I have just visited a group of car-storage and repair garages. They want a four-post parking lift: one car goes up on two decks, a second parks underneath, and now and then a mechanic works below. Expect 400 a year, all options fitted, at a middle price.

**Cars.** Up to 3500 kg, the car-licence limit, with up to 60% on one axle and a wheelbase of about 3.0 m at that weight. Tyres are up to 225 mm wide, with centres 1350 to 1550 mm apart. Ground clearance is 125 mm. Nothing may bend permanently at 1.5 times the load.

**Parking.** The raised car must rest on mechanical locks, in positions no more than 100 mm apart, with room for a 1.5 m high car below. A full rise may take one minute, from a 230 V, 16 A single-phase socket.

**Bay.** 6.0 m by 3.3 m, including ramps and anything that swings out. The posts must pass under a door track at 2.5 m. Ramps: no steeper than 10 degrees, no more than 30 kg each.

**Operation.** One person at one post, releasing the locks with one hand and under 100 N. No single failure in the drive may drop the car. Once the decks are within 350 mm of the floor, further lowering must need a second deliberate action and sound a warning.

**Service work.** They want to raise one axle of up to 1.4 t off the decks, at support points 950 to 1150 mm apart and 150 to 330 mm above the decks. Drips must not reach the lower car, and tools need a place between the decks.

**Moving.** Two people should be able to roll the empty lift over smooth concrete. The complete kit must stay under 1200 kg for the delivery trucks.

The garages are indoors but unheated, and cars arrive wet and salty.

# The design

**Where 3500 kg ends up**

The car weighs 34.3 kN. With its front wheels against stops at the deck ends, the heavy axle stands about 1.85 m ahead of the middle. With beams 4.136 m apart, the front beam takes 0.6 × 3.92/4.136 + 0.4 × 0.92/4.136 = 66%, or 11.3 kN a corner. I allow 12.5 kN for the moving structure and friction, so the drive pulls 47 kN. At 1.5 times the car's load, a front corner carries 1.5 × 11.3 + 3.1 = 20 kN.

**One cylinder, four ropes**

A cylinder in each post would need its flow matched to the other three. One cylinder under the near deck, pulling four 10 mm ropes from one plate, keeps the corners together mechanically. Each rope turns round the pulleys, runs through a cross beam, passes under a corner pulley and rises to its post.

Reeving at 2:1 would halve the stroke but double the pull to 94 kN. At the same pressure and with the same rod, that needs a bore of about 108 mm, and the platform is only 105 mm deep inside. At 1:1 the 1720 mm stroke fits the 4.2 m platform. An 80 mm bore with a 35 mm rod has 4064 mm² on the pulling side: 47 kN / 4064 mm² is about 115 bar. A 63 mm bore would need 218 bar, above the hose's 210. The relief valve opens at 140 bar.

The stroke takes 4064 mm² × 1720 mm = 7.0 l. At 10 l/min that is 42 s and 1.9 kW of hydraulic power, so I buy a 2.2 kW unit. That leaves 13% for the pump's losses, and a gear pump may take more; the maker must confirm 10 l/min at 115 bar.

**The pulley stack sets the deck height**

Four 18 mm pulleys and five 2.5 mm gaps make 84.5 mm. With a 10 mm carrier above and below, they fill the platform's 105 mm inside depth. The deck comes down to 144 mm, and a 941 mm ramp then slopes at 8.5 degrees. The pulleys carry the rope on a 180 mm circle, 18 times its diameter, and run on dry bushes.

**Beams and platforms**

Both are folded from 5 mm S355MC. The beam is weakest at the inner platform bolt, where its section modulus is about 47 cm³. With the lift on its locks and the whole corner load taken inboard of that bolt, 20 kN × 685 mm / 47 cm³ gives about 290 MPa, against 355 MPa yield. A 10 mm web closes the beam between the platforms. Stiffeners and cross ribs support each deck. The ribs that the rope plate passes are open to the deck and tied underneath.

**Two locks at every post**

Notches in the posts would be simple, but could not be levelled on an uneven floor. I hang a 60 × 10 mm ladder in each post from nuts. Its two side strips carry 20 kN / 260 mm² = 77 MPa. Windows every 88 mm give locked deck heights from 481 to 1801 mm.

A sprung pawl clicks over the rungs on the way up. A second lock leans on the rope through a roller; if the rope goes slack, a spring throws it into the ladder. Hose failure is covered separately, by a valve in the cylinder port that shuts at 15 l/min.

**One handle for four pawls**

Air cylinders at the posts would need a compressor and moving air lines. Instead a handle turns a shaft running through the near platform to both beams, where double cranks pull links to the pawls. The operator first raises the lift 14 mm to unload them. The long links have 1.5 mm of slack so that the far pawls always seat, which costs some opening. With rated load on the beams and the ladder against its guides, a 40-degree swing would open the rear far pawl only about 2 mm clear, and at the worst tolerances nothing would be left. A pawl that sticks would tilt the car. The beam leaves only 1 mm under the crank arms, so they can't be longer; they turn 48 degrees instead, and the handle starts higher. The links then pull 2 × 33 × cos 66° = 26.8 mm instead of 22.6 mm, which opens each pawl about 4 mm further; the opening is to be measured under load. Two round guides and rear straps hold each ladder in a 12.5 mm slot, away from a withdrawn lock.

**The last part of the descent**

The buttons work only while held. A cam opens the lower switch at a deck height of 470 mm and keeps it open to the floor. A separate side button then bridges the switch and sounds the buzzer. The upper switch opens at 1850 mm. The cam is so long that this switch must stand beside the post's top plate, so both switches stand 50 mm above their plates' screws.

**Raising an axle and catching drips**

A scissor jack slides along the decks. Shut, its pads stand 109 mm above them, so a car with 125 mm of clearance passes over; open, they reach 381 mm. Sliding arms set the pads 850 to 1150 mm apart. I rate it at 1.6 t. At the lowest height the ram moves only 0.169 mm per millimetre of lift, so it pushes 15.7 / 0.169 = about 93 kN. Its five pins and the roller shaft are therefore of 42CrMo4, to be ordered hardened and tempered.

A formed polyethylene oil tray and a folded steel tray lie between the platforms, and both lift out.

**Rolling the empty lift**

Permanent wheels would have to carry the loaded posts. Instead, a removable arm with a castor is pinned to each post. Lowering the empty beams onto the arms' saddles levers the posts off the floor. The arms come off for parking, as they block the lower bay.

**Making 400 a year**

Press tools would not pay for the structure, so plates are laser-cut, folded where needed, welded and powder-coated. This asks for one thickness a piece and holes clear of bends, or drilled after folding. Pins and pulleys are turned; the pulley pins are ground and hard-chromed. The 6400 slide blocks a year justify an injection mould, and the pulley covers are moulded too. The power unit, electrics, ropes, hoses, seals, castors, jack ram and hand pump are bought.

**Order of assembly**

1. Build the cylinder, rope plate and pulley stacks into the near platform; prepare the far one.
2. Fit the beams with ladders, locks, links and corner pulleys, and bolt them to the platforms.
3. Set the posts over the ladders and hang in them the ropes, which were laid in with their pulleys; then fit slide blocks and covers.
4. Fit the handle and its cord, power unit, control box and switches.
5. Add ramps, trays, jack and castor arms. Run hoses and wires, fill, level and test.

**Check against the brief**

- **3500 kg, and 1.5 times without permanent bending:** the beam sum passes; the whole frame is to be proof-tested, including twist in the beams.
- **Cars:** met. The decks reach from 468 to 942 mm off the middle, the tyres from 562 to 888 mm. With a 3.0 m wheelbase the rear wheels stand 1.15 m behind the middle, on decks that run to 2.1 m. The shut jack, at 109 mm, clears 125 mm.
- **Lock spacing:** met, 88 mm.
- **1.5 m car below:** met. The lowest item between the posts hangs 130 mm under the deck surface, leaving 1671 mm at the highest lock.
- **One-minute rise:** 42 s by pump flow; to be timed under load.
- **16 A socket:** running and starting current to be tested.
- **Bay:** met, 5.29 m with ramps and 2.93 m with the handle swung out.
- **Door track:** met, 2.21 m standing with the rope studs fully taken up, and about 30 mm more on the castors.
- **Ramps:** met, 8.5 degrees and about 26 kg.
- **One person at one post, one-hand release under 100 N:** handle and buttons are at the same post, and the pull is estimated at 25 N; to be tested. The handle rises with the lift, and at the highest lock its knob is 2.3 m above the floor, which few can reach. A 350 mm cord, hitched round the handle's extension, brings the grip down to 1.8 m. It pulls nearer the shaft, so it needs about 25 × 0.67 / 0.37 = 45 N; reach and pull are to be tested with it.
- **No drop after one failure:** to be tested, with a rope released under load. Missed below a deck height of 381 mm, where the slack lock finds no window: a corner whose rope breaks can fall up to 381 − 144 = 237 mm. Each ladder needs two more windows further down, at the same pitch, which cut that fall to 61 mm; the pawls will catch in these too, so the handle must then be held down to a deck height of 305 mm.
- **Second action and warning by 350 mm:** met for the deck surface, at 470 mm; missed under the lift. The platforms reach 115 mm lower, and their gap is then 470 − 115 = 355 mm, but the ties under the ribs reach 125 mm and the oil tray 130 mm, which leaves 345 and 340 mm. What the lift runs on comes off too, and that run-on has to be measured. A switch at 420 mm would leave only 305 mm; it must instead open sooner than now, by 10 mm and the run-on. That is at about the lowest lock, 481 mm, or above, so lowering from there will take the handle and both buttons at once, a reach to be tried.
- **Axle jack:** rating, pad heights and spacing meet the brief; strength to be tested. A pad that reached 70 mm further out might keep a slight set, so both arms stop with the pads 1150 mm apart as asked, for a car that stands midway between the decks. They must pass 1.5 times the load there.
- **Drips:** missed away from the trays. The oil tray covers only 0.6 m of the lift's length, so it must be slid under the leak, and a wet car drips past it. Oil trays must fill the rest of the opening between the decks, with a shallow pan under the jack; their weight, price and room above the floor have to be worked out. The jack can't slide past them, so those in its way must come out before a car drives on for axle work.
- **Tools:** the steel tray gives them a place; its load is to be tested.
- **Rolling by two people:** to be tested. The castor by the power unit carries an estimated 340 kg of its 450.
- **Kit under 1200 kg:** estimated at 1010 kg; to be weighed.
- **Cold, wet and salt:** to be tested on coatings, ropes and bushes.
- **Middle price:** not costed.

One weak spot remains. The pulleys' ratio of 18 has no margin and falls to 17 at the groove root, so rope life needs a trial, and the rope's breaking load must be fixed before ordering.

The further oil trays, the pan under the jack, the lower ladder windows and the earlier opening of the lower switch aren't in the model below yet. They must be made before any lift is released.

design.py (build123d, millimetres) builds the pieces and their assembly, and ends with product, the parts list, where each made piece names the folder of its shop programs. Its other words: bodies: what moves as one, the first standing still; joins: how the copies of a body hold; joints: a tree, each at 0 in the pose drawn; stops: copies that meet at the end of a range; loops: pins that close a linkage; couples: gears, screws, belts and cables; followers: pushed along until they touch; springs: their two ends; cables: drawn only; order: each copy with the way it comes from, and how far; show: about six seconds of the product at work; beside: lies by the product; carries: the load of its use; yearly: how many are made in a year; spec: the ratings, loads, sizes and flows of such a product. Part 1 of 4:

FILE: design.py
"""Four-post parking lift, 3.5 t, with caster arms, oil tray, jack tray and sliding scissor jack."""
from math import acos, atan2, cos, degrees, dist, radians, sin, tan

from build123d import *

# x runs along the platforms. At a corner, s is the distance from the lift's middle plane and u runs outboard from the column's middle.

# Heights and travel
DECK, DECK_LOW, DECK_HIGH = 1185, 144, 1864  # top of the platforms: as drawn, lowest, highest
DOWN, UP = DECK_LOW - DECK, DECK_HIGH - DECK
OVERRUN = 10  # the piston runs on after the cheeks have landed on the base plates, so that the ropes go slack
RATED, JACK_RATED = 34300, 15700  # newtons
HOLE_PLAY = 0.4  # of a pin in a laser-cut and coated hole
SHEET_T, LIGHT_T, RIB_T = 5, 4, 6  # the inside radius of a bend equals the thickness, unless it is named
CORNERS = [(1, -1), (1, 1), (-1, -1), (-1, 1)]  # signs of x and y; the first carries the power unit
ENDS = SIDES = (1, -1)

# Columns
COLUMN_X, COLUMN_S, COLUMN_TOP = 2068, 1298, 2066  # middle, back, upper end
COLUMN_W, COLUMN_STEP, COLUMN_DEEP, COLUMN_THROAT, COLUMN_LIP = 176, 94, 128, 120, 168
BASE_W, BASE_L, BASE_T, BASE_S = 264, 325, 10, 1190
ANCHOR_D, ANCHOR_X, ANCHOR_S = 20, 107, (1148, 1325)
TOP_W, TOP_L, TOP_T, TOP_S, STUD_HOLE = 196, 140, 12, 1232, 21
LADDER_W, LADDER_T, LADDER_S, LADDER_FOOT, LADDER_TOP = 60, 10, 1265, 140, 2030
WINDOW_W, WINDOW_H, WINDOW_PITCH, WINDOWS = 34, 62, 88, range(-8, 9)  # from the rung that it is parked on; it parks at 481 to 1801, and the last rung serves the slack lock
UNLOCKED = 14  # it rises so far to free the pawls
STUD_D, STUD_L, STUD_THREAD, STUD_LAP = 20, 143, 80, 50
SWAGE_L, ROPE_THREAD, TAKE_UP, ROPE_SPACER_D, ROPE_SPACER_BORE, ROPE_SPACER_L = 70, 100, 55, 30, 22, 35  # the spacer keeps the rope's stud above the roller
ROPE_SEAT = COLUMN_TOP + TOP_T + ROPE_SPACER_L
ROPE_END = ROPE_SEAT - TAKE_UP - SWAGE_L

# Cross beams
BEAM_W, BEAM_H, BEAM_END, BEAM_LIP = 96, 110, 997, 25
BEAM_TOP = DECK - SHEET_T
BEAM_LOW = BEAM_TOP - BEAM_H
CHEEK_T, CHEEK_OUT = 8, BEAM_W / 2 - SHEET_T
CHEEK_IN = CHEEK_OUT - CHEEK_T
TONGUE_S, TONGUE_TOP, CHEEK_FRONT, CHEEK_BACK, CHEEK_TOP, CHEEK_R = 935, 1169, 1003, 1272, 1325, 110
FOOT_S, FOOT_LOW = 1200, BASE_T - DOWN  # the cheeks' feet, inside the columns
WEB_L, WEB_T, NOTCH_L = 960, 10, 180
STRAP_W, STRAP_S, STRAP_Z = 25, 1147, (1210, 1280)  # both rear straps stay behind the ladder over the whole travel
BLOCK_S, BLOCK_Z, BLOCK_W, BLOCK_H, BLOCK_WALL = 1153, (1085, 1305), 30, 36, 3
BLOCK_L, BLOCK_HEEL, BLOCK_WEB, BLOCK_PLAY = 90, 19, 16, 1
COVER_T, COVER_RIM, COVER_END, COVER_SCREW_S = 2.5, 15, 1132, 1122

# Ropes and pulleys
ROPE_D, GROOVE_D, GROOVE_FLANK, PITCH_R = 10, 10.6, 15, 90
PULLEY_D, PULLEY_W, PULLEY_BORE, PIN_D, SHIM_T = 190, 18, 44, 40, 2.5
CARRIER_W, CARRIER_T, GUIDE_Y, SLEEVE_D, SLEEVE_PLAY = 116, 10, 108, 14, 1
STACK_LOW = BEAM_LOW + SHEET_T + CARRIER_T
LEVELS = [STACK_LOW + SHIM_T + PULLEY_W / 2 + i * (PULLEY_W + SHIM_T) for i in range(4)]
ROPE_U = SHIM_T + PULLEY_W / 2 - CHEEK_IN
STACK_X = COLUMN_X + ROPE_U - PITCH_R
PULLEY_S, PULLEY_Z = 1105, LEVELS[0] + PITCH_R
ROPE_S = PULLEY_S + PITCH_R
ROUTES = [(0, 1), (1, -1), (3, -1), (2, 1)]  # each corner's rope: its level in the front stack, and the side where it runs on
KEEPER_L, KEEPER_W, KEEPER_REACH, KEEPER_SCREWS = 64, 30, 16, [(-20, 33), (20, 33)]
ROPE_PLATE_W, ROPE_PLATE_H, ROPE_PLATE_T, FERRULE_Y, FERRULE_Z = 144, 76, 25, 52, 20
SLIDER_PLAY, SLIDER_SCREWS, ROD_WASHER_T = 1, [(-26, 29), (26, 29)], 3.4


def polar(r, angle, origin=(0, 0)):
    return origin[0] + r * cos(radians(angle)), origin[1] + r * sin(radians(angle))


def shifted(a, b):
    return a[0] + b[0], a[1] + b[1]


# Locks; places are (s, z), and a pawl's own points count from its pivot
PAWL_T, PAWL_BOSS, LOCK_PIN_D, STOP_D, PAWL_SWING, SLACK_SWING = 15, 21, 25, 20, 31, 28
PAWL_AT, SLACK_AT = (1232, 1140), (1232, 1240)
NOSE = [(26, -42), (40, -42), (40, -38), (16, 10)]
LOCK_SPACER_L, LADDER_PLAY = CHEEK_IN - PAWL_T / 2 - 0.5, 0.5
LADDER_GUIDE_D = 2 * (LADDER_S - LADDER_T / 2 - LADDER_PLAY - SLACK_AT[0])
PAWL_STOP, PAWL_TAIL, PAWL_LUG, PAWL_POST = (-46, -26), 58, (0, -54), (0, 30)
ROLLER_D, ROLLER_ROOT, ROLLER_L, ROLLER_BORE, AXLE_D, AXLE_RELIEF, TOMMY_D, TOMMY_AT, POST_D = 32, 24, 24.5, 16, 12, 3, 3, 11, 8
EAR_L, EAR_W, HORN_W = 48, 28, 16
EAR_ANGLE = degrees(acos((ROPE_S + (ROPE_D + ROLLER_ROOT) / 2 - SLACK_AT[0]) / EAR_L))  # with the rope taut
ROLLER_AT = polar(EAR_L, EAR_ANGLE, SLACK_AT)
STOP_AT = shifted(PAWL_AT, PAWL_STOP)
LUG_AT, POST_AT, ANCHORS_AT = shifted(PAWL_AT, PAWL_LUG), shifted(PAWL_AT, PAWL_POST), [(1069, 1268), (1100, 1268)]
SPRING_U, POST_L = (PAWL_T / 2 + CHEEK_IN) / 2, 20
PAWL_SPRING = dict(wire=1.8, outer=12, coils=63, free=134, fitted=dist(ANCHORS_AT[0], POST_AT) + POST_D + 1.8)
SLACK_SPRING = dict(wire=1.4, outer=12, coils=36, free=72, fitted=dist(ANCHORS_AT[1], ROLLER_AT) + POST_D + 1.4)

# Lock release; places are (y, z)
SHAFT_AT, SHAFT_D, SHAFT_IN, SHAFT_OUT, SHAFT_SCREW_U, BUSH_D, BUSH_FLANGE = (-910, 1118), 25, -238, 150, -220, 28, 1.5
TUBE_D, TUBE_WALL, TUBE_L = 30, 2, 3760
CRANK_R, CRANK_W, CRANK_HUB, CRANK_T, CRANK_ANGLE, CRANK_STOP_W, CRANK_STOP_H, CRANK_STOP_T = 33, 18, 38, 10, 66, 26, 72, 15
RELEASE, FREED = 180 - 2 * CRANK_ANGLE, 34  # the handle's whole swing, which keeps it off the floor, and the swing that takes the pawls off the ladders
LINK_W, LINK_T, LINK_HOLE, LINK_SLOT, SHOULDER_L = 18, 8, 8.8, 22, 10
LINK_SLACK = {-1: 0, 1: 1.5}  # with the play in its holes, the long link lets its pawl seat on a beam that is 2.3 too long
LINK_U = (PAWL_T + SHOULDER_L) / 2
CRANK_PINS = {sy: polar(sy * CRANK_R, CRANK_ANGLE, SHAFT_AT) for sy in SIDES}
LINK_L = {sy: dist(CRANK_PINS[sy], (sy * LUG_AT[0], LUG_AT[1])) for sy in SIDES}
LINK_POST, LINK_POST_L, CRANK_ANCHOR_AT, CRANK_ANCHOR_L = 86, 16, (1142, 1128), 40  # the crank springs pull on the short links
LINK_POST_AT = tuple(a + (b - a) * LINK_POST / LINK_L[-1] for a, b in zip((-CRANK_PINS[-1][0], CRANK_PINS[-1][1]), LUG_AT))
CRANK_SPRING, CRANK_SPRING_U = dict(wire=1.8, outer=12, coils=48, free=107, fitted=dist(CRANK_ANCHOR_AT, LINK_POST_AT) + POST_D + 1.8), 1.5
HANDLE_D, HANDLE_U, HANDLE_R, HANDLE_TAIL, HANDLE_ANGLE, HANDLE_SCREW_L = 14, 137, 520, 20, 137, 30
EYE_FLAT, EYE_END, EYE_HOLE = 34, 15, 10.5
EXTENSION_D, EXTENSION_R, EXTENSION_ANGLE, BALL_D, BALL_THREAD = 12, 262, 72, 40, 20
PULL_D, PULL_L, PULL_AT = 6, 350, 45  # a cord, hitched round the extension above its eye, for the highest locks
HANDLE_L, EXTENSION_L = HANDLE_TAIL + HANDLE_R + EYE_END, EYE_END + EXTENSION_R
ELBOW_AT = polar(HANDLE_R, HANDLE_ANGLE, SHAFT_AT)

# Platforms, tyre stops and ramps
PLATFORM_Y, PLATFORM_W, PLATFORM_L, PLATFORM_R, FLANGE_W, RAIL_W = 705, 475, 4200, 7.5, 45, 40
WEB_END = COLUMN_X - BEAM_W / 2 - 1
INSIDE_W, RAIL_TOP = PLATFORM_W - 2 * SHEET_T, BEAM_LOW + SHEET_T
DECK_FLAT = INSIDE_W / 2 - PLATFORM_R
BOLT_Y, BOLT_HOLE, RAMP_BOLT_Z = (PLATFORM_Y - 125, PLATFORM_Y + 125), 17.5, 1122
TAB_W, TAB_H, TAB_T, TAB_Y, TAB_Z = 35, 68, 15, 450, (1102, 1132)
RIB_PITCH, RIB_PLAY, WELD_RELIEF, STIFFENER_Y, STIFFENER_H = 720, 1, 19, 120, 80
WINDOW_Y, TIE_DROP, TIE_H = PITCH_R + 12, 55, 12  # the way through the ribs for ropes and rope plate
HOSE_Y, HOSE_Z, HOSE_HOLE, GROMMET_X, GROMMET_Z, GROMMET_HOLE, GROMMET_BORE = -170, 1150, 34, (1740, 1785), 1146, 28, 22  # a hose's crimped end passes every grommet
STOP_L, STOP_FOOT, STOP_H, STOP_T, STOP_X, STOP_R = 385, 97, 105, 6, 2108, 40
RAMP_L, RAMP_H, RAMP_RIB_Y = 941, 143, (-235.5, -105, 0, 105, 235.5)
HOOK_W, HOOK_H, HOOK_T, HOOK_SLOT, HOOK_PLAY = 330, 105, 8, 18, 0.5
RAMP_ANGLE = degrees(atan2(RAMP_H - LIGHT_T, RAMP_L - HOOK_T))
RAMP_EDGE = -HOOK_T - LIGHT_T * sin(radians(RAMP_ANGLE))
WHEEL_STOP_W, WHEEL_STOPS_AT = 370, [(-1400, 470), (-850, 470)]  # they pass beside the crank shaft, and lie on the floor while the ramps are on

# Cylinder, 80 bore with a 35 rod: 47 kN at 115 bar lifts the rated load, and the relief valve opens at 140 bar; lengths count from the bulkhead
CYLINDER_X, CYLINDER_Z, BULKHEAD_T, CLAMP_Y, CLAMP_Z, CLAMP_T = 20, 1127, 20, 64, 1092, 12
BORE, BARREL_D, ROD_D, ROD_L, ROD_THREAD, ROD_TAPPED, ROD_FLATS, ROD_FLATS_L = 80, 90, 35, 1850, 20, 35, 30, 12
HEAD_D, HEAD_L, HEAD_THREAD, HEAD_SEAT, HEAD_SOCKET, FINE_PITCH = 100, 70, 85, 26, 5, 2
PORT_RELIEF = [(BORE, -68), (BORE + 1.5, -63), (BORE + 1.5, -47), (BORE, -44)]  # (diameter, z): the piston's seal passes the port without touching it
GLAND_NOSE_D, GLAND_NOSE_L, GLAND_LAND, GLAND_TAIL_D, O_RING_AT, ROD_SEAL_AT, WIPER_AT = 55, 34, 44, 52, -37, -63, 29
OIL_WAY_AT, GLAND_KEY_R, PISTON_KEY_R, KEY_HOLE, KEY_DEEP = -66.5, 35, 25, 6, 8
PISTON_L, PISTON_STUD, PISTON_SEAL_AT, GUIDE_RING_AT, CAP_L, CAP_WELL = 45, 28, -16, -36, 25, 17
BARREL_L = DECK_HIGH - DECK_LOW + OVERRUN + PISTON_L
PORT_D, PORT_PITCH, PORT_AT, PORT_TILT, FITTING_L, BURST_VALVE_L = 14, 1.5, -55, 14, 20, 30
PORT_HOSE_Z = CYLINDER_Z + STIFFENER_Y * tan(radians(PORT_TILT))
PISTON_AT, PORTS_AT = DOWN - OVERRUN - HEAD_L, (PORT_AT, -HEAD_L - BARREL_L - CAP_L / 2)

# Caster arms
ARM_GAP, BAR_H, BAR_T, BAR_R, BAR_LOW, BAR_KNEE_S, BAR_TIP_X = 181, 45, 8, 10, 155, 385, 40
CASTER_PIN_D, CASTER_PIN_L, CASTER_PIN_S, CASTER_PIN_HOLE, HAIRPIN_X, HAIRPIN_HOLE = 16, 226, 1224, 17, 102.5, 3.7
CASTER_PIN_Z = BAR_LOW + BAR_H / 2
TIE_W, TIE_S, CASTER_S, CASTER_PLATE_L, CASTER_BOLTS = 50, (412, 985), 775, 150, [(x, y) for x in (-40, 40) for y in (-30, 30)]
WHEEL_D, WHEEL_W, WHEEL_TRAIL = 125, 37, 38
SADDLE_S, SADDLE_W, SADDLE_DEEP, SADDLE_H, SADDLE_EAR_W, SADDLE_FLARE, SADDLE_FLARE_L = 240, 104, 40, 115, 50, 40, 38
SADDLED = BAR_LOW + SADDLE_H + SHEET_T - BEAM_LOW  # the cross beams land on the saddles; with the arms unpinned, they go on to DOWN

# Trays
OIL_X, OIL_W, OIL_L, OIL_T, OIL_RIM_H, OIL_RIM_W, OIL_PAN_H, OIL_CELL_H, OIL_RIB_W = -1370, 600, 919, 1.8, 15, 26, 28, 5, 7
OIL_CELLS = [[(0, -110), (110, 0), (0, 110), (-110, 0)], [(0, 310), (95, 405), (-95, 405)],
             [(110, 0), (245, 0), (245, 80), (125, 200), (0, 200), (0, 110)], [(125, 200), (245, 80), (245, 320)],
             [(0, 200), (125, 200), (215, 290), (95, 405), (0, 310)], [(215, 290), (245, 320), (245, 405), (95, 405)]]
TRAY_X, TRAY_W, TRAY_H, TRAY_T, TRAY_Y, TRAY_TOP, HANGER_W, HANGER_LOW, TRAY_LIP_Y = -249, 298, 88, 8, 457.5, 1181, 368, 1086, 535

# Scissor jack, 1.6 t; x counts from its middle, places are (y, z)
JACK_X, JACK_RAIL_X, JACK_RAIL_W, JACK_RAIL_H, JACK_RAIL_LOW, JACK_L = 760, 130, 48, 75, 1080, 750
JACK_HANGER_Y, JACK_HANGER_T, JACK_LIP_Y, JACK_TONGUE_L, JACK_TONGUE_H, JACK_TONGUE_T = 453.5, 8, 520, 100, 55, 10  # jack and tray have 6 a side between the platforms
SHOE_W, SHOE_L, SHOE_T, SHOE_X, SHOE_Y, SHOE_SCREWS = 40, 50, 10, 162, 503, (-14, 6)
STRIP_W, STRIP_L, STRIP_Y = 16, 190, -268
HOLD_DOWN_W, HOLD_DOWN_L, HOLD_DOWN_X, HOLD_DOWN_Y = 14, 140, 107, -258  # 1 above the rollers
JACK_PIN_D, JACK_HOLE, JACK_ROLLER_D, JACK_PLAY = 30, 30.5, 50, 0.5
SCISSOR_R, SCISSOR_T, INNER_X, OUTER_X, SCISSOR_LOW, SCISSOR_ANGLE, SCISSOR_HIGH = 320, 12, 52.5, 65, 6, 25, 32
FIXED_AT = (332, JACK_RAIL_LOW + SHEET_T + JACK_ROLLER_D / 2)
CROSS_AT = polar(SCISSOR_R, 180 - SCISSOR_ANGLE, FIXED_AT)
SLIDER_AT, TOP_FIXED_AT, TOP_SLIDER_AT = (polar(SCISSOR_R, a, CROSS_AT) for a in (180 + SCISSOR_ANGLE, SCISSOR_ANGLE, 180 - SCISSOR_ANGLE))
RAM_ARM, RAM_LEAD, RAM_BORE, RAM_D, RAM_EYE_R, RAM_PIN_NECK = 90, 15, 45, 58, 24, 28
RAM_AT = polar(RAM_ARM, 180 - SCISSOR_ANGLE - RAM_LEAD, CROSS_AT)
RAM_SHUT, RAM_L, RAM_OPEN = (dist((SCISSOR_R, 0), polar(RAM_ARM, 2 * a + RAM_LEAD)) for a in (SCISSOR_LOW, SCISSOR_ANGLE, SCISSOR_HIGH))
WEB_PLATE_FROM, WEB_PLATE_SLOPE, WEB_PLATE_L, WEB_PLATE_WIDE = (115, 47), 5.5, 180, 70
JACK_BEAM_W, JACK_BEAM_H, JACK_BEAM_T, JACK_DROP, BRACKET_W, BRACKET_T, TRACK_X, TRACK_T, TRACK_Y, TRACK_TRAVEL = 144, 58, 6, 30, 70, 8, 41, 10, -258, 98
JACK_BEAM_LOW = TOP_FIXED_AT[1] + JACK_DROP
JACK_TOP = JACK_BEAM_LOW + JACK_BEAM_H + RIB_T
SLIDE_W, SLIDE_H, SLIDE_L, SLIDE_END, SLIDE_OUT, SLIDE_SCREW_Y = 130, 50, 370, 505, 20, 160
SLIDE_IN, SLIDE_Z = JACK_L / 2 - SLIDE_END, JACK_BEAM_LOW + JACK_BEAM_T + SLIDE_H / 2 + JACK_PLAY
END_PLATE_W, END_PLATE_H, END_PLATE_T, SOCKET_D, SOCKET_BORE, SOCKET_L = 150, 60, 20, 60, 40, 60
PAD_Y, PAD_Z, PAD_D, PAD_T, SAUCER_T = SLIDE_END + END_PLATE_T + SOCKET_D / 2, JACK_TOP + 1, 124, 14, 8
MAT_W, MAT_T, MAT_Y, MAT_PITCH = 130, 8, 297, 21
CATCH_X, CATCH_TOOTH, CATCH_BITE, CATCH_SWING, CATCH_ROD, RACK_T, RACK_PITCH, RACK_SLOT, RACK_GAP = 50.5, 70, 12, 25, (58, -10), 10, 34, 22, 6.5
LEVER_D, LEVER_R, LEVER_PATH = 10, 17, [(62, 0), (-75.5, 0), (-75.5, 80), (-115, 147)]
SHELF_W, SHELF_L, SHELF_Y, SHELF_TOP, SHELF_SCREW_Y = 95, 556, -22, 1136, (-100, 200)
PUMP_X, PUMP_Y, PUMP_BOLTS, PUMP_HINGE = -184, 110, [(x, y) for x in (-28, 28) for y in (-100, 100)], (120, 72)

# Power unit, control box and limit switches
UNIT_S, UNIT_Z, MOTOR_D, MOTOR_H, VALVE_W, VALVE_H, TANK_W, TANK_H, TANK_OFFSET = 1435, 1000, 160, 255, 130, 92, 168, 450, -14
UNIT_BRACKET_H, UNIT_STANDOFF, UNIT_BRACKET_Z, UNIT_FOOT_T, UNIT_BOLTS = 170, 35, 1115, 8, [(x, z) for x in (-72, 72) for z in (-55, 55)]
UNIT_PORTS = [(25, -60), (25, -28)]  # (y, z) on the valve block: pressure, return
BOX_W, BOX_H, BOX_DEEP, LID_DEEP, BOX_Z, BOX_R, BOX_WALL, PANEL_T, PANEL_HOLE = 200, 300, 90, 32, 1545, 24, 3, 2, 22
LID_SCREWS = [(x, y) for x in (-82, 82) for y in (-132, 132)]
DIN_Y, DIN_SCREW_X, DIN_H, EARTH_AT = (85, -30), 66, 7.5, (60, -100)
BOX_SCREWS = [(x, y) for x in (-DIN_SCREW_X, DIN_SCREW_X) for y in DIN_Y] + [EARTH_AT]
MODULES = {"Transformer": (-52, 0, 66, 60, 60), "Contactor": (10, 0, 45, 75, 70), "Thermal relay": (58, 0, 45, 65, 70),  # x, rail, w, h, depth
           "Terminal strip": (-32, 1, 100, 40, 35), "Transformer fuse": (30, 1, 18, 70, 50), "Motor fuse": (51, 1, 18, 70, 50), "Control fuse": (72, 1, 18, 70, 50)}
ON_LID = {"Lamp": (-55, -25), "Up": (-55, -68), "Down": (-55, -111), "Isolator": (18, -80)}
ON_SIDE = {"Buzzer": (20, 60), "Bypass": (-90, 45)}  # (y, z)
GLANDS = [(-52, 1), (-52, -1), (-18, -1), (18, -1), (52, -1)]  # x and end: top switch, lower switch, solenoid, mains, motor
GLAND_Z, DEVICE_L = 60, 45
SWITCH_S, SWITCH_SCREW_S, SWITCH_RISE = 1122, (1232, 1262), 50  # the switches stand so far above their screws, the upper one beside the top plate
TRIPS = (1850, 470)  # heights of the deck at which the switches open
CAM_Z, CAM_W, CAM_RAMP, CAM_ANGLE, CAM_SPACER_L, CAM_SCREWS = (1410, 1075), 18, 20, 25, 30, [ANCHORS_AT[1], CRANK_ANCHOR_AT]
SWITCH_Z = [z + trip - DECK for z, trip in zip(CAM_Z, TRIPS)]

SWITCH_PRESS, SWITCH_TRAVEL, SWITCH_ROLLER_R = 2, 4, 5
PLUG_AT = (1800, -1060, 0)

# Fasteners by thread: across flats, height of a hexagon head, of a nut; diameter of a socket head, of a button head, its height
AF, HEAD_H, NUT_H = {8: 13, 10: 16, 12: 18, 16: 24, 20: 30}, {8: 5.3, 10: 6.4, 12: 7.5, 16: 10, 20: 12.5}, {8: 6.8, 10: 8.4, 16: 13, 20: 18}
SOCKET_HEAD, BUTTON_HEAD = {4: 7, 5: 8.5, 6: 10, 8: 13, 10: 16}, {4: (7.6, 2.2), 6: (10.5, 3.3), 8: (14, 4.4)}
CIRCLIP, WASHER_T = {25: (23.9, 1.2), 30: (28.6, 1.5)}, 3  # groove and thickness to DIN 471

X, Y, Z = Vector(1, 0, 0), Vector(0, 1, 0), Vector(0, 0, 1)
CUT, STANDING = Mode.SUBTRACT, (Align.CENTER, Align.CENTER, Align.MIN)


# Features that many pieces share

def frame(origin, z=Z, x=None):
    return Plane(origin=origin, x_dir=x, z_dir=z).location


def holes(d, *points):
    with Locations(*points):
        Circle(d / 2, mode=CUT)


def pierce(d, depth, way, *points):
    """Holes along way, each centred on its point."""
    with Locations(*[frame(p, way) for p in points]):
        Cylinder(d / 2, depth, mode=CUT)

def block(x, y, z, mode=Mode.ADD):
    """A box between two values on each axis."""
    with Locations((sum(x) / 2, sum(y) / 2, sum(z) / 2)):
        Box(*[abs(b - a) for a, b in (x, y, z)], mode=mode)


def disc(d, low, high, at=(0, 0), mode=Mode.ADD):
    with Locations((*at, low)):
        Cylinder(d / 2, high - low, align=STANDING, mode=mode)


def groove(floor, rim, low, width):
    add(Pos(0, 0, low) * ring(rim + 2, floor, width), mode=CUT)


def break_ends(part, size):
    """Chamfers the outer edge at both ends of a turned piece."""
    ends = part.edges().filter_by(GeomType.CIRCLE).group_by(Axis.Z)
    chamfer([ends[i].sort_by(SortBy.RADIUS)[-1] for i in (0, -1)], size)


def folded(points, t, r=None):
    """The section of a bent sheet, from the corners of its middle line."""
    with BuildSketch() as section:
        for side in (Side.LEFT, Side.RIGHT):
            with BuildLine():
                FilletPolyline(*points, radius=(r or t) + t / 2)
                offset(amount=t / 2, side=side)
            make_face()
    return section.sketch


def outline(points, r=0, mode=Mode.ADD):
    """A polygon with rounded corners in the open sketch."""
    face = Face(Wire.make_polygon(points))
    face = face if face.normal_at().Z > 0 else Face(Wire.make_polygon(points[::-1]))
    add(face.fillet_2d(r, face.vertices()) if r else face, mode=mode)


def flat(w, h, t, drilled=(), r=0, middle=(0, 0)):
    """A rectangular plate on z = 0; drilled lists (diameter, point, ...)."""
    with BuildPart() as plate:
        with BuildSketch():
            with Locations(middle):
                RectangleRounded(w, h, r) if r else Rectangle(w, h)
            for d, *points in drilled:
                holes(d, *points)
        extrude(amount=t)
    return plate.part


def ring(d, bore, length):
    with BuildPart() as tube:
        with BuildSketch():
            Circle(d / 2)
            if bore:
                Circle(bore / 2, mode=CUT)
        extrude(amount=length)
    return tube.part


def box_tube(w, h, length):
    with BuildPart() as tube:
        with BuildSketch():
            RectangleRounded(w, h, 2 * LIGHT_T)
            RectangleRounded(w - 2 * LIGHT_T, h - 2 * LIGHT_T, LIGHT_T, mode=CUT)
        extrude(amount=length)
    return tube.part


def eye_rod(d, length):
    """A rod along z, hammered flat and pierced at its lower end."""
    taper = EYE_FLAT + 1.2 * d
    with BuildPart() as rod:
        disc(d, taper, length)
        block((-0.2 * d, 0.2 * d), (-0.98 * d, 0.98 * d), (0, EYE_FLAT))
        with BuildSketch(Plane.XY.offset(EYE_FLAT)):
            Rectangle(0.4 * d, 1.96 * d)
        with BuildSketch(Plane.XY.offset(taper)):
            Circle(d / 2)
        loft()
        pierce(EYE_HOLE, d, X, (0, 0, EYE_END))
    return rod.part


def clipped_pin(size, grip, d=None):
    """A pin about z = 0 with a circlip groove just outside each end of its grip."""
    floor, t = CIRCLIP[size]
    with BuildPart() as pin:
        Cylinder((d or size) / 2, grip + 10)
        break_ends(pin, 1)
        for low in (grip / 2, -grip / 2 - t - 0.1):
            groove(floor, size, low, t + 0.1)
    return pin.part


# Columns

def make_base_plate():
    return flat(BASE_W, BASE_L, BASE_T, [(ANCHOR_D, *[(x * ANCHOR_X, s - BASE_S) for x in SIDES for s in ANCHOR_S])], r=15)


def make_column(powered=False):
    m = LIGHT_T / 2
    half = [(COLUMN_W / 2 - m, -m), (COLUMN_W / 2 - m, m - COLUMN_STEP), (COLUMN_THROAT / 2 + m, m - COLUMN_STEP),
            (COLUMN_THROAT / 2 + m, m - COLUMN_DEEP), (COLUMN_LIP / 2, m - COLUMN_DEEP)]
    with BuildPart() as column:
        with BuildSketch(Plane.XY.offset(BASE_T)):
            add(folded([(-x, y) for x, y in half[::-1]] + half, LIGHT_T))
        extrude(amount=COLUMN_TOP - BASE_T)
        pierce(CASTER_PIN_HOLE, COLUMN_W, X, (0, CASTER_PIN_S - COLUMN_S, CASTER_PIN_Z))
        if powered:
            pierce(4, 20, Y, *[(-x, 0, BOX_Z + z) for x, z in BOX_SCREWS])
            pierce(4, 20, X, *[(COLUMN_W / 2, s - COLUMN_S, z - SWITCH_RISE) for s in SWITCH_SCREW_S for z in SWITCH_Z])
    return column.part


def make_top_plate():
    return flat(TOP_W, TOP_L, TOP_T, [(STUD_HOLE, (0, LADDER_S - TOP_S), *[(x * ROPE_U, ROPE_S - TOP_S) for x in SIDES])], r=8)


def make_unit_bracket():
    y, z = UNIT_STANDOFF - SHEET_T / 2, (UNIT_BRACKET_H - SHEET_T) / 2
    with BuildPart() as bracket:
        with BuildSketch(Plane.YZ):
            add(folded([(0, z), (-y, z), (-y, -z), (0, -z)], SHEET_T))
        extrude(amount=COLUMN_W / 2, both=True)
        pierce(9, 20, Y, *[(x, -y, z) for x, z in UNIT_BOLTS])
    return bracket.part


def make_ladder():
    rung = PAWL_AT[1] + NOSE[0][1]
    with BuildPart() as ladder:
        with BuildSketch():
            outline([(-LADDER_W / 2, LADDER_FOOT), (LADDER_W / 2, LADDER_FOOT), (LADDER_W / 2, LADDER_TOP), (-LADDER_W / 2, LADDER_TOP)])
            with Locations(*[(0, rung + WINDOW_H / 2 + i * WINDOW_PITCH) for i in WINDOWS]):
                RectangleRounded(WINDOW_W, WINDOW_H, 4, mode=CUT)
            with Locations((0, LADDER_TOP)):
                Rectangle(STUD_D + 0.4, 2 * STUD_LAP, mode=CUT)
        extrude(amount=LADDER_T / 2, both=True)
    return ladder.part


def make_ladder_stud():
    return ring(STUD_D, 0, STUD_L)


def make_switch_plate():
    screws = [(s - SWITCH_S, -SWITCH_RISE) for s in SWITCH_SCREW_S]
    end, low, step = screws[1][0] + 17, -SWITCH_RISE - 18, 18 - SWITCH_RISE
    with BuildPart() as plate:
        with BuildSketch():
            outline([(-17, low), (end, low), (end, step), (17, step), (17, 18), (-17, 18)], 5)
            holes(12, (0, 0))
            holes(4.5, *screws)
        extrude(amount=RIB_T)
    return plate.part


def make_switch_cam():
    """Drawn in s and z. It opens the upper switch at the top, and holds the lower one open all the way down to the floor."""
    high, low = [(z, LIGHT_T / 2) for z in CAM_Z]
    with BuildPart() as cam:
        with BuildSketch(Plane.YZ.offset(SWITCH_S)):
            add(folded([polar(CAM_RAMP, 180 + CAM_ANGLE, low), low, high, polar(CAM_RAMP, -CAM_ANGLE, high)], LIGHT_T))
        extrude(amount=2 * CAM_W, both=True)
        with BuildSketch():
            outline([(SWITCH_S + x * CAM_W / 2, z) for x, z in [(-1, 0), (1, 0), (1, COLUMN_TOP), (-1, COLUMN_TOP)]])
            for s, z in CAM_SCREWS:
                SlotCenterPoint(((s + SWITCH_S) / 2, z), (s, z), CAM_W - 2)
            holes(6.6, *CAM_SCREWS)
        extrude(amount=CAM_RAMP, both=True, mode=Mode.INTERSECT)
    return cam.part


def make_rope_spacer():
    return ring(ROPE_SPACER_D, ROPE_SPACER_BORE, ROPE_SPACER_L)


# Cross beams

def make_beam(power_side):
    """A lipped channel, open toward the platforms; the power platform's pulleys reach in through the notch."""
    u, top, low = (BEAM_W - SHEET_T) / 2, BEAM_H - SHEET_T / 2, SHEET_T / 2
    bend = 2 * SHEET_T
    with BuildPart() as beam:
        with BuildSketch(Plane.XZ):
            add(folded([(-u, BEAM_H - BEAM_LIP), (-u, top), (u, top), (u, low), (-CHEEK_IN, low)], SHEET_T))
        extrude(amount=BEAM_END, both=True)
        block((-BEAM_W, bend - BEAM_W / 2), [power_side * PLATFORM_Y + y * NOTCH_L / 2 for y in SIDES], (bend, BEAM_H), CUT)
        block((-BEAM_W, bend - BEAM_W / 2), [-power_side * SHAFT_AT[0] + y * CRANK_R for y in SIDES], (bend, BEAM_H - BEAM_LIP + 4), CUT)  # way in for the crank
        block((-BEAM_W, WEB_T - CHEEK_OUT), (-WEB_L / 2 - 0.5, WEB_L / 2 + 0.5), (0, bend), CUT)
        for sy in SIDES:
            block((CHEEK_IN, BEAM_W), (sy * TONGUE_S, sy * BEAM_END), (0, bend), CUT)  # the flange runs on between the cheeks
            pierce(BOLT_HOLE, bend, Z, *[(0, sy * y, top) for y in BOLT_Y])
            pierce(BOLT_HOLE, bend, X, *[(u, sy * y, RAMP_BOLT_Z - BEAM_LOW) for y in BOLT_Y])
        pierce(BUSH_D, bend, X, (u, -power_side * SHAFT_AT[0], SHAFT_AT[1] - BEAM_LOW))
    return beam.part


def make_beam_web():
    return flat(WEB_L, TONGUE_TOP - BEAM_LOW, WEB_T, [(10, *[(sy * TAB_Y, z - (TONGUE_TOP + BEAM_LOW) / 2) for sy in SIDES for z in TAB_Z])])


def make_cheek():
    """Drawn in s and z."""
    with BuildPart() as cheek:
        with BuildSketch() as side:
            outline([(TONGUE_S, BEAM_LOW), (FOOT_S, BEAM_LOW), (FOOT_S, FOOT_LOW), (CHEEK_BACK, FOOT_LOW), (CHEEK_BACK, CHEEK_TOP), (CHEEK_FRONT, CHEEK_TOP),
                     (CHEEK_FRONT, TONGUE_TOP), (TONGUE_S, TONGUE_TOP)])
            fillet(side.vertices().group_by(Axis.Y)[-1].sort_by(Axis.X)[0], CHEEK_R)
            holes(PIN_D + HOLE_PLAY, (PULLEY_S, PULLEY_Z))
            holes(LOCK_PIN_D + HOLE_PLAY, PAWL_AT, SLACK_AT)
            holes(STOP_D + 0.2, STOP_AT)
            holes(14, LUG_AT)  # way in for the link screw
            holes(8, *[(BLOCK_S, z) for z in BLOCK_Z])
            holes(6, *ANCHORS_AT, CRANK_ANCHOR_AT, *[shifted((PULLEY_S, PULLEY_Z), p) for p in KEEPER_SCREWS])
        extrude(amount=CHEEK_T / 2, both=True)
        pierce(4, 2 * 12, Y, (COVER_SCREW_S, CHEEK_TOP, 0))
    return cheek.part


def make_strap():
    return flat(2 * CHEEK_OUT, STRAP_W, RIB_T)


def make_stop_pin():
    return ring(STOP_D, 0, 2 * CHEEK_OUT)


def make_slide_block():
    """Its groove rides on the column's lip; the screw is at the origin."""
    head, tail = COLUMN_S - COLUMN_DEEP - BLOCK_PLAY - BLOCK_S, COLUMN_S - COLUMN_STEP + LIGHT_T + BLOCK_PLAY - BLOCK_S
    end, core, well = BLOCK_L - BLOCK_HEEL, BLOCK_W - 2 * BLOCK_WALL, -8.5
    with BuildPart() as slide:
        with BuildSketch():
            with Locations((BLOCK_L / 2 - BLOCK_HEEL, 0)):
                Rectangle(BLOCK_L, BLOCK_W)
        extrude(amount=BLOCK_H, taper=0.5)
        fillet(slide.faces().sort_by(Axis.Z)[-1].edges().filter_by(Axis.X), 5)
        with BuildSketch(Plane.XZ):
            outline([(head, BLOCK_WEB), (tail, BLOCK_WEB), (tail + 0.2, BLOCK_H), (head - 0.2, BLOCK_H)])
        extrude(amount=BLOCK_W, both=True, mode=CUT)
        with BuildSketch(Plane.XY.offset(BLOCK_H)):
            outline([(well, -core / 2), (head - BLOCK_WALL, -core / 2), (head - BLOCK_WALL, core / 2), (well, core / 2)], 2)
        extrude(amount=BLOCK_WALL - BLOCK_H, taper=0.5, mode=CUT)
        for a, b, depth in [(BLOCK_WALL - BLOCK_HEEL, well - BLOCK_WALL, BLOCK_H), (head, 33, BLOCK_WEB), (35.5, tail, BLOCK_WEB), (tail + BLOCK_WALL, end - BLOCK_WALL, BLOCK_H)]:
            with BuildSketch():
                outline([(a, -core / 2), (b, -core / 2), (b, core / 2), (a, core / 2)], 1.5)
            extrude(amount=depth - BLOCK_WALL, taper=0.5, mode=CUT)
        disc(8.5, 0, BLOCK_WALL, mode=CUT)
    return slide.part


def cover_body(grow, wide):
    """The cheeks' contour, grown and with draft; y and z count from the pulley's axis."""
    front, top, low = CHEEK_FRONT - PULLEY_S - grow, CHEEK_TOP - PULLEY_Z + grow, BEAM_TOP - PULLEY_Z
    with BuildPart() as body:
        with BuildSketch(Plane.YZ) as side:
            outline([(front - 2.5, low), (COVER_END - PULLEY_S, low), (COVER_END - PULLEY_S, top), (front, top)])
            fillet(side.vertices().group_by(Axis.Y)[-1].sort_by(Axis.X)[0], CHEEK_R + grow)
        extrude(amount=wide + 2, both=True)
        with BuildSketch(Plane.XZ):
            outline([(-wide - 1.5, low), (wide + 1.5, low), (wide, top), (-wide, top)])
        extrude(amount=300, both=True, mode=Mode.INTERSECT)
    return body.part


def make_pulley_cover():
    with BuildPart() as cover:
        add(cover_body(COVER_T, CHEEK_OUT + 0.5 + COVER_T))
        add(cover_body(0, CHEEK_OUT + 0.5), mode=CUT)
        add(cover_body(COVER_T - COVER_RIM, BEAM_W), mode=CUT)
        pierce(4.5, 10, Z, *[(u * (CHEEK_OUT - CHEEK_T / 2), COVER_SCREW_S - PULLEY_S, CHEEK_TOP - PULLEY_Z) for u in SIDES])
    return cover.part


# Pulleys

def sheave(d, bore, low, high, root):
    """A disc with a rope groove about z = 0."""
    middle = ((root + GROOVE_D) / 2, 0)
    with BuildPart() as wheel:
        disc(d, low, high)
        break_ends(wheel, 1)
        disc(bore, low, high, mode=CUT)
        chamfer([e for e in wheel.edges().filter_by(GeomType.CIRCLE) if e.radius < bore / 2 + 0.1], 0.5)
        with BuildSketch(Plane.XZ):
            with Locations(middle):
                Circle(GROOVE_D / 2)
            flank = polar(GROOVE_D / 2, 90 + GROOVE_FLANK, middle)
            half = [flank, polar(GROOVE_D, GROOVE_FLANK, flank)]
            outline(half + [(x, -z) for x, z in half[::-1]])
        revolve(axis=Axis.Z, mode=CUT)
    return wheel.part


def make_pulley():
    return sheave(PULLEY_D, PULLEY_BORE, -PULLEY_W / 2, PULLEY_W / 2, 2 * PITCH_R - ROPE_D)


def pulley_pin(length, stock):
    """The keeper lies in the groove, just below z = 0; stock is what is left a side for grinding."""
    with BuildPart() as pin:
        disc(PIN_D - 0.1 + 2 * stock, -2 * RIB_T - 1, length)
        break_ends(pin, 1.5 + stock)
        groove(2 * KEEPER_REACH - 0.5, PIN_D, -RIB_T - 0.25, RIB_T + 0.5)
    return pin.part


def make_corner_pin(stock=0):
    return pulley_pin(2 * CHEEK_OUT + 3, stock)


def make_stack_pin(stock=0):
    return pulley_pin(BEAM_TOP - RAIL_TOP - 1, stock)


def make_keeper():
    return flat(KEEPER_L, KEEPER_W, RIB_T, [(6.6, *KEEPER_SCREWS)], r=3, middle=(0, KEEPER_REACH + KEEPER_W / 2))


def make_corner_spacer():
    return ring(PIN_D + 10, PIN_D + 1, 2 * CHEEK_IN - PULLEY_W - 2 * SHIM_T - 0.5)


def make_guide_sleeve():
    return ring(SLEEVE_D, SLEEVE_D - 3, BEAM_TOP - CARRIER_T - STACK_LOW - SLEEVE_PLAY)


def make_stack_spacer():
    return ring(PIN_D + 10, PIN_D + 1, 2 * (PULLEY_W + SHIM_T))


# Locks and their release

def make_pawl():
    """The tail rests on the stop pin; the flank below it clears the same pin when the pawl is released."""
    under = PAWL_STOP[1] + STOP_D / 2
    flank = Vector(PAWL_STOP).rotate(Axis.Z, PAWL_SWING).X + STOP_D / 2
    with BuildPart() as pawl:
        with BuildSketch():
            outline([*NOSE[1:], (5, PAWL_POST[1] + 9), (-9, PAWL_POST[1] + 9), (-20, 16), (-PAWL_TAIL, 0), (-PAWL_TAIL, under), (flank, under),
                     (flank, -50), (-8, PAWL_LUG[1] - 10), (8, PAWL_LUG[1] - 10), (16, NOSE[0][1])], 3)
            Circle(PAWL_BOSS)
            holes(LOCK_PIN_D, (0, 0))
            holes(6, PAWL_LUG, PAWL_POST)
        extrude(amount=PAWL_T / 2, both=True)
    return pawl.part


def make_slack_lock():
    """Drawn as it stands when the rope is slack: its horn bears on the top strap, well clear of the rope."""
    s, z = STRAP_S + STRAP_W / 2 - SLACK_AT[0], CHEEK_TOP + RIB_T / 2 - SLACK_AT[1]
    with BuildPart() as lock:
        with BuildSketch():
            outline([*NOSE[1:], (s + HORN_W, z + 6), (s, z + 6), (s, z - 10), (-14, -10), (14, NOSE[0][1])], 3)
            Circle(PAWL_BOSS)
            SlotCenterPoint(polar(EAR_L / 2, EAR_ANGLE + SLACK_SWING), (0, 0), EAR_W)
            holes(LOCK_PIN_D, (0, 0))
            holes(AXLE_D, polar(EAR_L, EAR_ANGLE + SLACK_SWING))
        extrude(amount=PAWL_T / 2, both=True)
    return lock.part


def make_lock_pin():
    return clipped_pin(LOCK_PIN_D, 2 * (CHEEK_OUT + HOLE_PLAY), LOCK_PIN_D - 0.15)


def make_lock_spacer():
    return ring(LOCK_PIN_D + 6, LOCK_PIN_D + 1, LOCK_SPACER_L)


def make_ladder_guide():
    """One each side of the slack lock: the ladder runs between them and the rear straps, and can't lean into a lock that is drawn back."""
    with BuildPart() as guide:
        add(ring(LADDER_GUIDE_D, LOCK_PIN_D, LOCK_SPACER_L))
        chamfer(guide.edges().filter_by(GeomType.CIRCLE), 0.5)
    return guide.part


def make_rope_roller():
    high = -ROPE_U - PAWL_T / 2 - 0.25
    return sheave(ROLLER_D, ROLLER_BORE, high - ROLLER_L, high, ROLLER_ROOT)


def make_roller_axle():
    """Screwed into the slack lock up to its shoulder, by a pin through its collar; the spring hooks on its tail."""
    head, core = -PAWL_T / 2 - ROLLER_L - 0.5, AXLE_D - 2.4
    with BuildPart() as axle:
        disc(ROLLER_BORE + 4, head - 2, head)
        disc(ROLLER_BORE - 0.1, head, -PAWL_T / 2)
        disc(core, -PAWL_T / 2, PAWL_T / 2 + POST_L + 3)
        disc(AXLE_D, AXLE_RELIEF - PAWL_T / 2, PAWL_T / 2)
        groove(POST_D, core, 2 * TOMMY_AT - PAWL_T / 2, POST_L + PAWL_T - 2 * TOMMY_AT)
        break_ends(axle, 0.5)
        pierce(TOMMY_D, core, Y, (0, 0, TOMMY_AT))
    return axle.part


def make_spring(sizes):
    """Its outline, with the eyes of the two hooks."""
    inner, eye = sizes["outer"] - 2 * sizes["wire"], (sizes["outer"] - sizes["wire"]) / 2
    with BuildPart() as spring:
        add(ring(sizes["outer"], inner, sizes["fitted"]))
        pierce(inner - 0.02, 2 * sizes["outer"], Y, (0, 0, eye), (0, 0, sizes["fitted"] - eye))
    return spring.part


def make_crank_shaft():
    floor, t = CIRCLIP[SHAFT_D]
    with BuildPart() as shaft:
        disc(SHAFT_D, SHAFT_IN, SHAFT_OUT)
        break_ends(shaft, 1)
        groove(floor, SHAFT_D, BEAM_W / 2 + BUSH_FLANGE + 0.3, t + 0.1)
        pierce(HANDLE_D + 0.2, SHAFT_D, Y, (0, 0, HANDLE_U))
        disc(6, SHAFT_OUT - HANDLE_SCREW_L - 5, SHAFT_OUT, mode=CUT)
        pierce(8, SHAFT_D, Y, (0, 0, SHAFT_SCREW_U))
    return shaft.part


def make_crank():
    with BuildPart() as crank:
        with BuildSketch():
            SlotCenterToCenter(2 * CRANK_R, CRANK_W)
            Circle(CRANK_HUB / 2)
            holes(SHAFT_D + 0.2, (0, 0))
            holes(6, (CRANK_R, 0), (-CRANK_R, 0))
        extrude(amount=CRANK_T / 2, both=True)
    return crank.part


def make_crank_stop():
    """One arm of the crank meets it at each end of the handle's swing."""
    return flat(CRANK_STOP_W, CRANK_STOP_H, CRANK_STOP_T)

def make_release_tube():
    with BuildPart() as tube:
        add(Pos(0, 0, -TUBE_L / 2) * ring(TUBE_D, TUBE_D - 2 * TUBE_WALL, TUBE_L))
        pierce(8.5, TUBE_D, Y, *[(0, 0, sx * (COLUMN_X + SHAFT_SCREW_U)) for sx in ENDS])
    return tube.part

def make_link(sy):
    """Its origin is the crank's pin. It only pulls: the pawl's pin runs back in the slot while the pawl clicks over a rung."""
    end = LINK_L[sy] + LINK_SLACK[sy]
    with BuildPart() as link:
        with BuildSketch():
            SlotCenterPoint((end / 2, 0), (0, 0), LINK_W)
            holes(LINK_HOLE, (0, 0))
            SlotCenterPoint(((end + LINK_L[sy] - LINK_SLOT) / 2, 0), (end, 0), LINK_HOLE, mode=CUT)
            if sy < 0:
                holes(6, (LINK_POST, 0))
        extrude(amount=LINK_T / 2, both=True)
    return link.part


def make_handle():
    """A screw in the shaft's end passes through it."""
    with BuildPart() as handle:
        add(eye_rod(HANDLE_D, HANDLE_L))
        pierce(6.2, HANDLE_D, X, (0, 0, HANDLE_L - HANDLE_TAIL))
    return handle.part


def make_handle_extension():
    return eye_rod(EXTENSION_D, EXTENSION_L)


# Platforms; their own y points to the lift's middle

def make_platform(powered=False):
    y, top, low = (PLATFORM_W - SHEET_T) / 2, -SHEET_T / 2, BEAM_LOW - DECK + SHEET_T / 2
    with BuildPart() as platform:
        with BuildSketch(Plane.YZ):
            add(folded([(FLANGE_W - PLATFORM_W / 2, low), (-y, low), (-y, top), (y, top), (y, low), (PLATFORM_W / 2 + RAIL_W, low)], SHEET_T, PLATFORM_R))
        extrude(amount=PLATFORM_L / 2, both=True)
        for sx in ENDS:
            for sy in SIDES:
                block((sx * WEB_END, sx * PLATFORM_L), (sy * DECK_FLAT, sy * PLATFORM_W), (-DECK, 1), CUT)
            block((sx * WEB_END, sx * PLATFORM_L), (-PLATFORM_W, PLATFORM_W), (-DECK, -2 * SHEET_T), CUT)
            pierce(BOLT_HOLE, 20, Z, *[(sx * COLUMN_X, b - PLATFORM_Y, 0) for b in BOLT_Y])
        if powered:
            pierce(11, 20, Z, *[(sx * STACK_X, sy * GUIDE_Y, 0) for sx in ENDS for sy in SIDES])
            pierce(GROMMET_HOLE, 20, Y, *[(x, -y, GROMMET_Z - DECK) for x in GROMMET_X])
    return platform.part


def make_stiffener():  # two run under each deck; one lets the hoses through
    end = STACK_X - CARRIER_W / 2 - 0.5
    half = [(WEB_END, -STIFFENER_H), (WEB_END, -CARRIER_T - 0.5), (end, -CARRIER_T - 0.5), (end, 0)]
    with BuildPart() as stiffener:
        with BuildSketch():
            outline(half + [(-x, z) for x, z in half[::-1]])
            holes(GROMMET_HOLE, *[(CYLINDER_X + x, PORT_HOSE_Z - BEAM_TOP) for x in PORTS_AT])
        extrude(amount=SHEET_T / 2, both=True)
    return stiffener.part


def cross_plate(t, cut_out):
    """Slides into the platform's section about the cylinder's axis, with ways for the stiffeners and their welds, release tube and hoses"""
    y, top, low = INSIDE_W / 2 - RIB_PLAY, BEAM_TOP - CYLINDER_Z, RAIL_TOP + RIB_PLAY - CYLINDER_Z
    with BuildPart() as plate:
        with BuildSketch() as face:
            outline([(-y, low), (y, low), (y, top), (-y, top)])
            chamfer(face.vertices(), 8)
            holes(TUBE_D + 3, (SHAFT_AT[0] + PLATFORM_Y, SHAFT_AT[1] - CYLINDER_Z))
            holes(HOSE_HOLE, (HOSE_Y, HOSE_Z - CYLINDER_Z))
            with Locations((STIFFENER_Y, top), (-STIFFENER_Y, top)):
                Rectangle(SHEET_T + 2 * RIB_PLAY, 2 * (STIFFENER_H + RIB_PLAY), mode=CUT)
                Circle(WELD_RELIEF / 2, mode=CUT)
            cut_out()
        extrude(amount=t)
    return plate.part


def make_rib():
    return cross_plate(RIB_T, lambda: RectangleRounded(2 * WINDOW_Y, ROPE_PLATE_H + 10, 10, mode=CUT))


def plate_way():
    """Open to the deck, and tied across below the reach of the rope plate."""
    tie = [(WINDOW_Y + 48, 10 - TIE_DROP), (WINDOW_Y + 10, -TIE_DROP - TIE_H)]
    outline(tie + [(-y, z) for y, z in tie[::-1]])
    outline([(-WINDOW_Y, -TIE_DROP), (WINDOW_Y, -TIE_DROP), (WINDOW_Y, BEAM_H), (-WINDOW_Y, BEAM_H)], 10, CUT)


def make_tie_rib():
    return cross_plate(RIB_T, plate_way)


def keyhole(d, slot, rope_z):
    holes(d, (0, 0))
    Rectangle(slot, BEAM_H, align=(Align.CENTER, Align.MAX), mode=CUT)
    holes(34, (PITCH_R, rope_z), (-PITCH_R, rope_z))


def make_saddle_rib():
    return cross_plate(RIB_T, lambda: (keyhole(BARREL_D + 0.6, BARREL_D + 0.6, -12), holes(13.5, *[(y * CLAMP_Y, CLAMP_Z - CYLINDER_Z) for y in SIDES])))


def make_bulkhead():
    return cross_plate(BULKHEAD_T, lambda: keyhole(GLAND_NOSE_D + 0.6, ROD_D + 2, 0))


def make_cylinder_clamp():
    """Carries the barrel, and ties the open saddle rib together under a wheel."""
    y, z, low = CLAMP_Y + 14, CLAMP_Z - CYLINDER_Z, -TIE_DROP - TIE_H
    with BuildPart() as clamp:
        with BuildSketch():
            outline([(-y, low), (y, low), (y, z + 14), (-y, z + 14)], 6)
            holes(BARREL_D, (0, 0))
            holes(12, (CLAMP_Y, z), (-CLAMP_Y, z))
        extrude(amount=CLAMP_T)
    return clamp.part


def carrier(reach, guide_hole, *tapped):
    return flat(CARRIER_W, DECK_FLAT + reach, CARRIER_T, [(PIN_D + HOLE_PLAY, (0, 0)), (guide_hole, (0, GUIDE_Y), (0, -GUIDE_Y)), *tapped], middle=(0, (reach - DECK_FLAT) / 2))


def make_upper_carrier():
    return carrier(DECK_FLAT, 10)


def make_lower_carrier():
    return carrier(INSIDE_W / 2, 11, (6, *KEEPER_SCREWS))


def make_platform_tab():
    return flat(TAB_W, TAB_H, TAB_T, [(11, *[(0, z - sum(TAB_Z) / 2) for z in TAB_Z])])


def make_tyre_stop():
    m = STOP_T / 2
    with BuildPart() as stop:
        with BuildSketch(Plane.XZ):
            add(folded([(-STOP_FOOT, m), (-m, m), (-m, STOP_H)], STOP_T))
        extrude(amount=STOP_L / 2, both=True)
        fillet(stop.edges().filter_by(Axis.X).group_by(Axis.Z)[-1], STOP_R)
        pierce(BOLT_HOLE, 20, Z, *[(COLUMN_X - STOP_X, y - PLATFORM_Y, 0) for y in BOLT_Y])
    return stop.part


def hook_plate(w, high, r=0):
    """Drops over the two ramp bolts, behind their heads; its y counts from the deck."""
    end = RAMP_BOLT_Z - DECK - (HOOK_SLOT - 16) / 2
    with BuildPart() as plate:
        with BuildSketch() as face:
            outline([(-w / 2, -HOOK_H), (w / 2, -HOOK_H), (w / 2, high), (-w / 2, high)])
            if r:
                fillet(face.vertices().group_by(Axis.Y)[-1], r)
            with Locations(*[(y - PLATFORM_Y, end - HOOK_H / 2) for y in BOLT_Y]):
                SlotCenterToCenter(HOOK_H, HOOK_SLOT, rotation=90, mode=CUT)
        extrude(amount=HOOK_T)
    return plate.part


def make_ramp_hook():
    return hook_plate(HOOK_W, 0)


def make_wheel_stop():  # takes a ramp's place before a car is raised
    return hook_plate(WHEEL_STOP_W, STOP_H, STOP_R)


def make_ramp():
    """Its origin is the top of its upper edge."""
    length = (RAMP_L + RAMP_EDGE) / cos(radians(RAMP_ANGLE))
    return flat(length, PLATFORM_W, -LIGHT_T, middle=(-length / 2, 0))


def make_ramp_rib():  # five to a ramp, three of them on its hook; the outer two are welded on, as a flange can't be folded out to a point
    under = [(x, (x - RAMP_EDGE) * tan(radians(RAMP_ANGLE)) - LIGHT_T / cos(radians(RAMP_ANGLE))) for x in (-HOOK_T, 25 - RAMP_L)]
    with BuildPart() as rib:
        with BuildSketch():
            outline([*under, *[(x, -RAMP_H) for x, _ in under[::-1]]])
        extrude(amount=LIGHT_T / 2, both=True)
    return rib.part


# Cylinder, along z

def spanner_holes(r, z, way):
    """Two blind holes for a pin spanner."""
    with Locations(*[frame((0, y * r, z), way) for y in SIDES]):
        Cylinder(KEY_HOLE / 2, KEY_DEEP, align=STANDING, mode=CUT)
        with Locations((0, 0, KEY_DEEP)):
            Cone(KEY_HOLE / 2, 0, 0.3 * KEY_HOLE, align=STANDING, mode=CUT)


def make_barrel():
    return ring(BARREL_D, BORE, BARREL_L)


def make_cylinder_cap():
    with BuildPart() as cap:
        disc(BARREL_D, -CAP_L, 0)
        break_ends(cap, 1.5)
        disc(24, -CAP_WELL - 3, 0, mode=CUT)
        pierce(PORT_D, BARREL_D / 2, Y, (0, BARREL_D / 4, -CAP_L / 2))
    return cap.part


def make_cylinder_head():
    """Its socket centres it on the barrel."""
    r, relief, socket, end = BORE / 2, HEAD_THREAD / 2 + 0.5, BARREL_D / 2 + 0.05, -HEAD_L - HEAD_SOCKET
    with BuildPart() as head:
        with BuildSketch(Plane.XZ):
            outline([(r, -HEAD_L), (socket, -HEAD_L), (socket, end), (HEAD_D / 2, end), (HEAD_D / 2, 0), (HEAD_THREAD / 2, 0), (HEAD_THREAD / 2, 5 - HEAD_SEAT),
                     (relief, 5 - HEAD_SEAT), (relief, -HEAD_SEAT), (r + 1, -HEAD_SEAT), (r, -HEAD_SEAT - 3), *[(d / 2, z) for d, z in PORT_RELIEF[::-1]]])
        revolve(axis=Axis.Z)
        break_ends(head, 1)
        pierce(PORT_D, 30, Y, (0, HEAD_D / 2, PORT_AT))
    return head.part
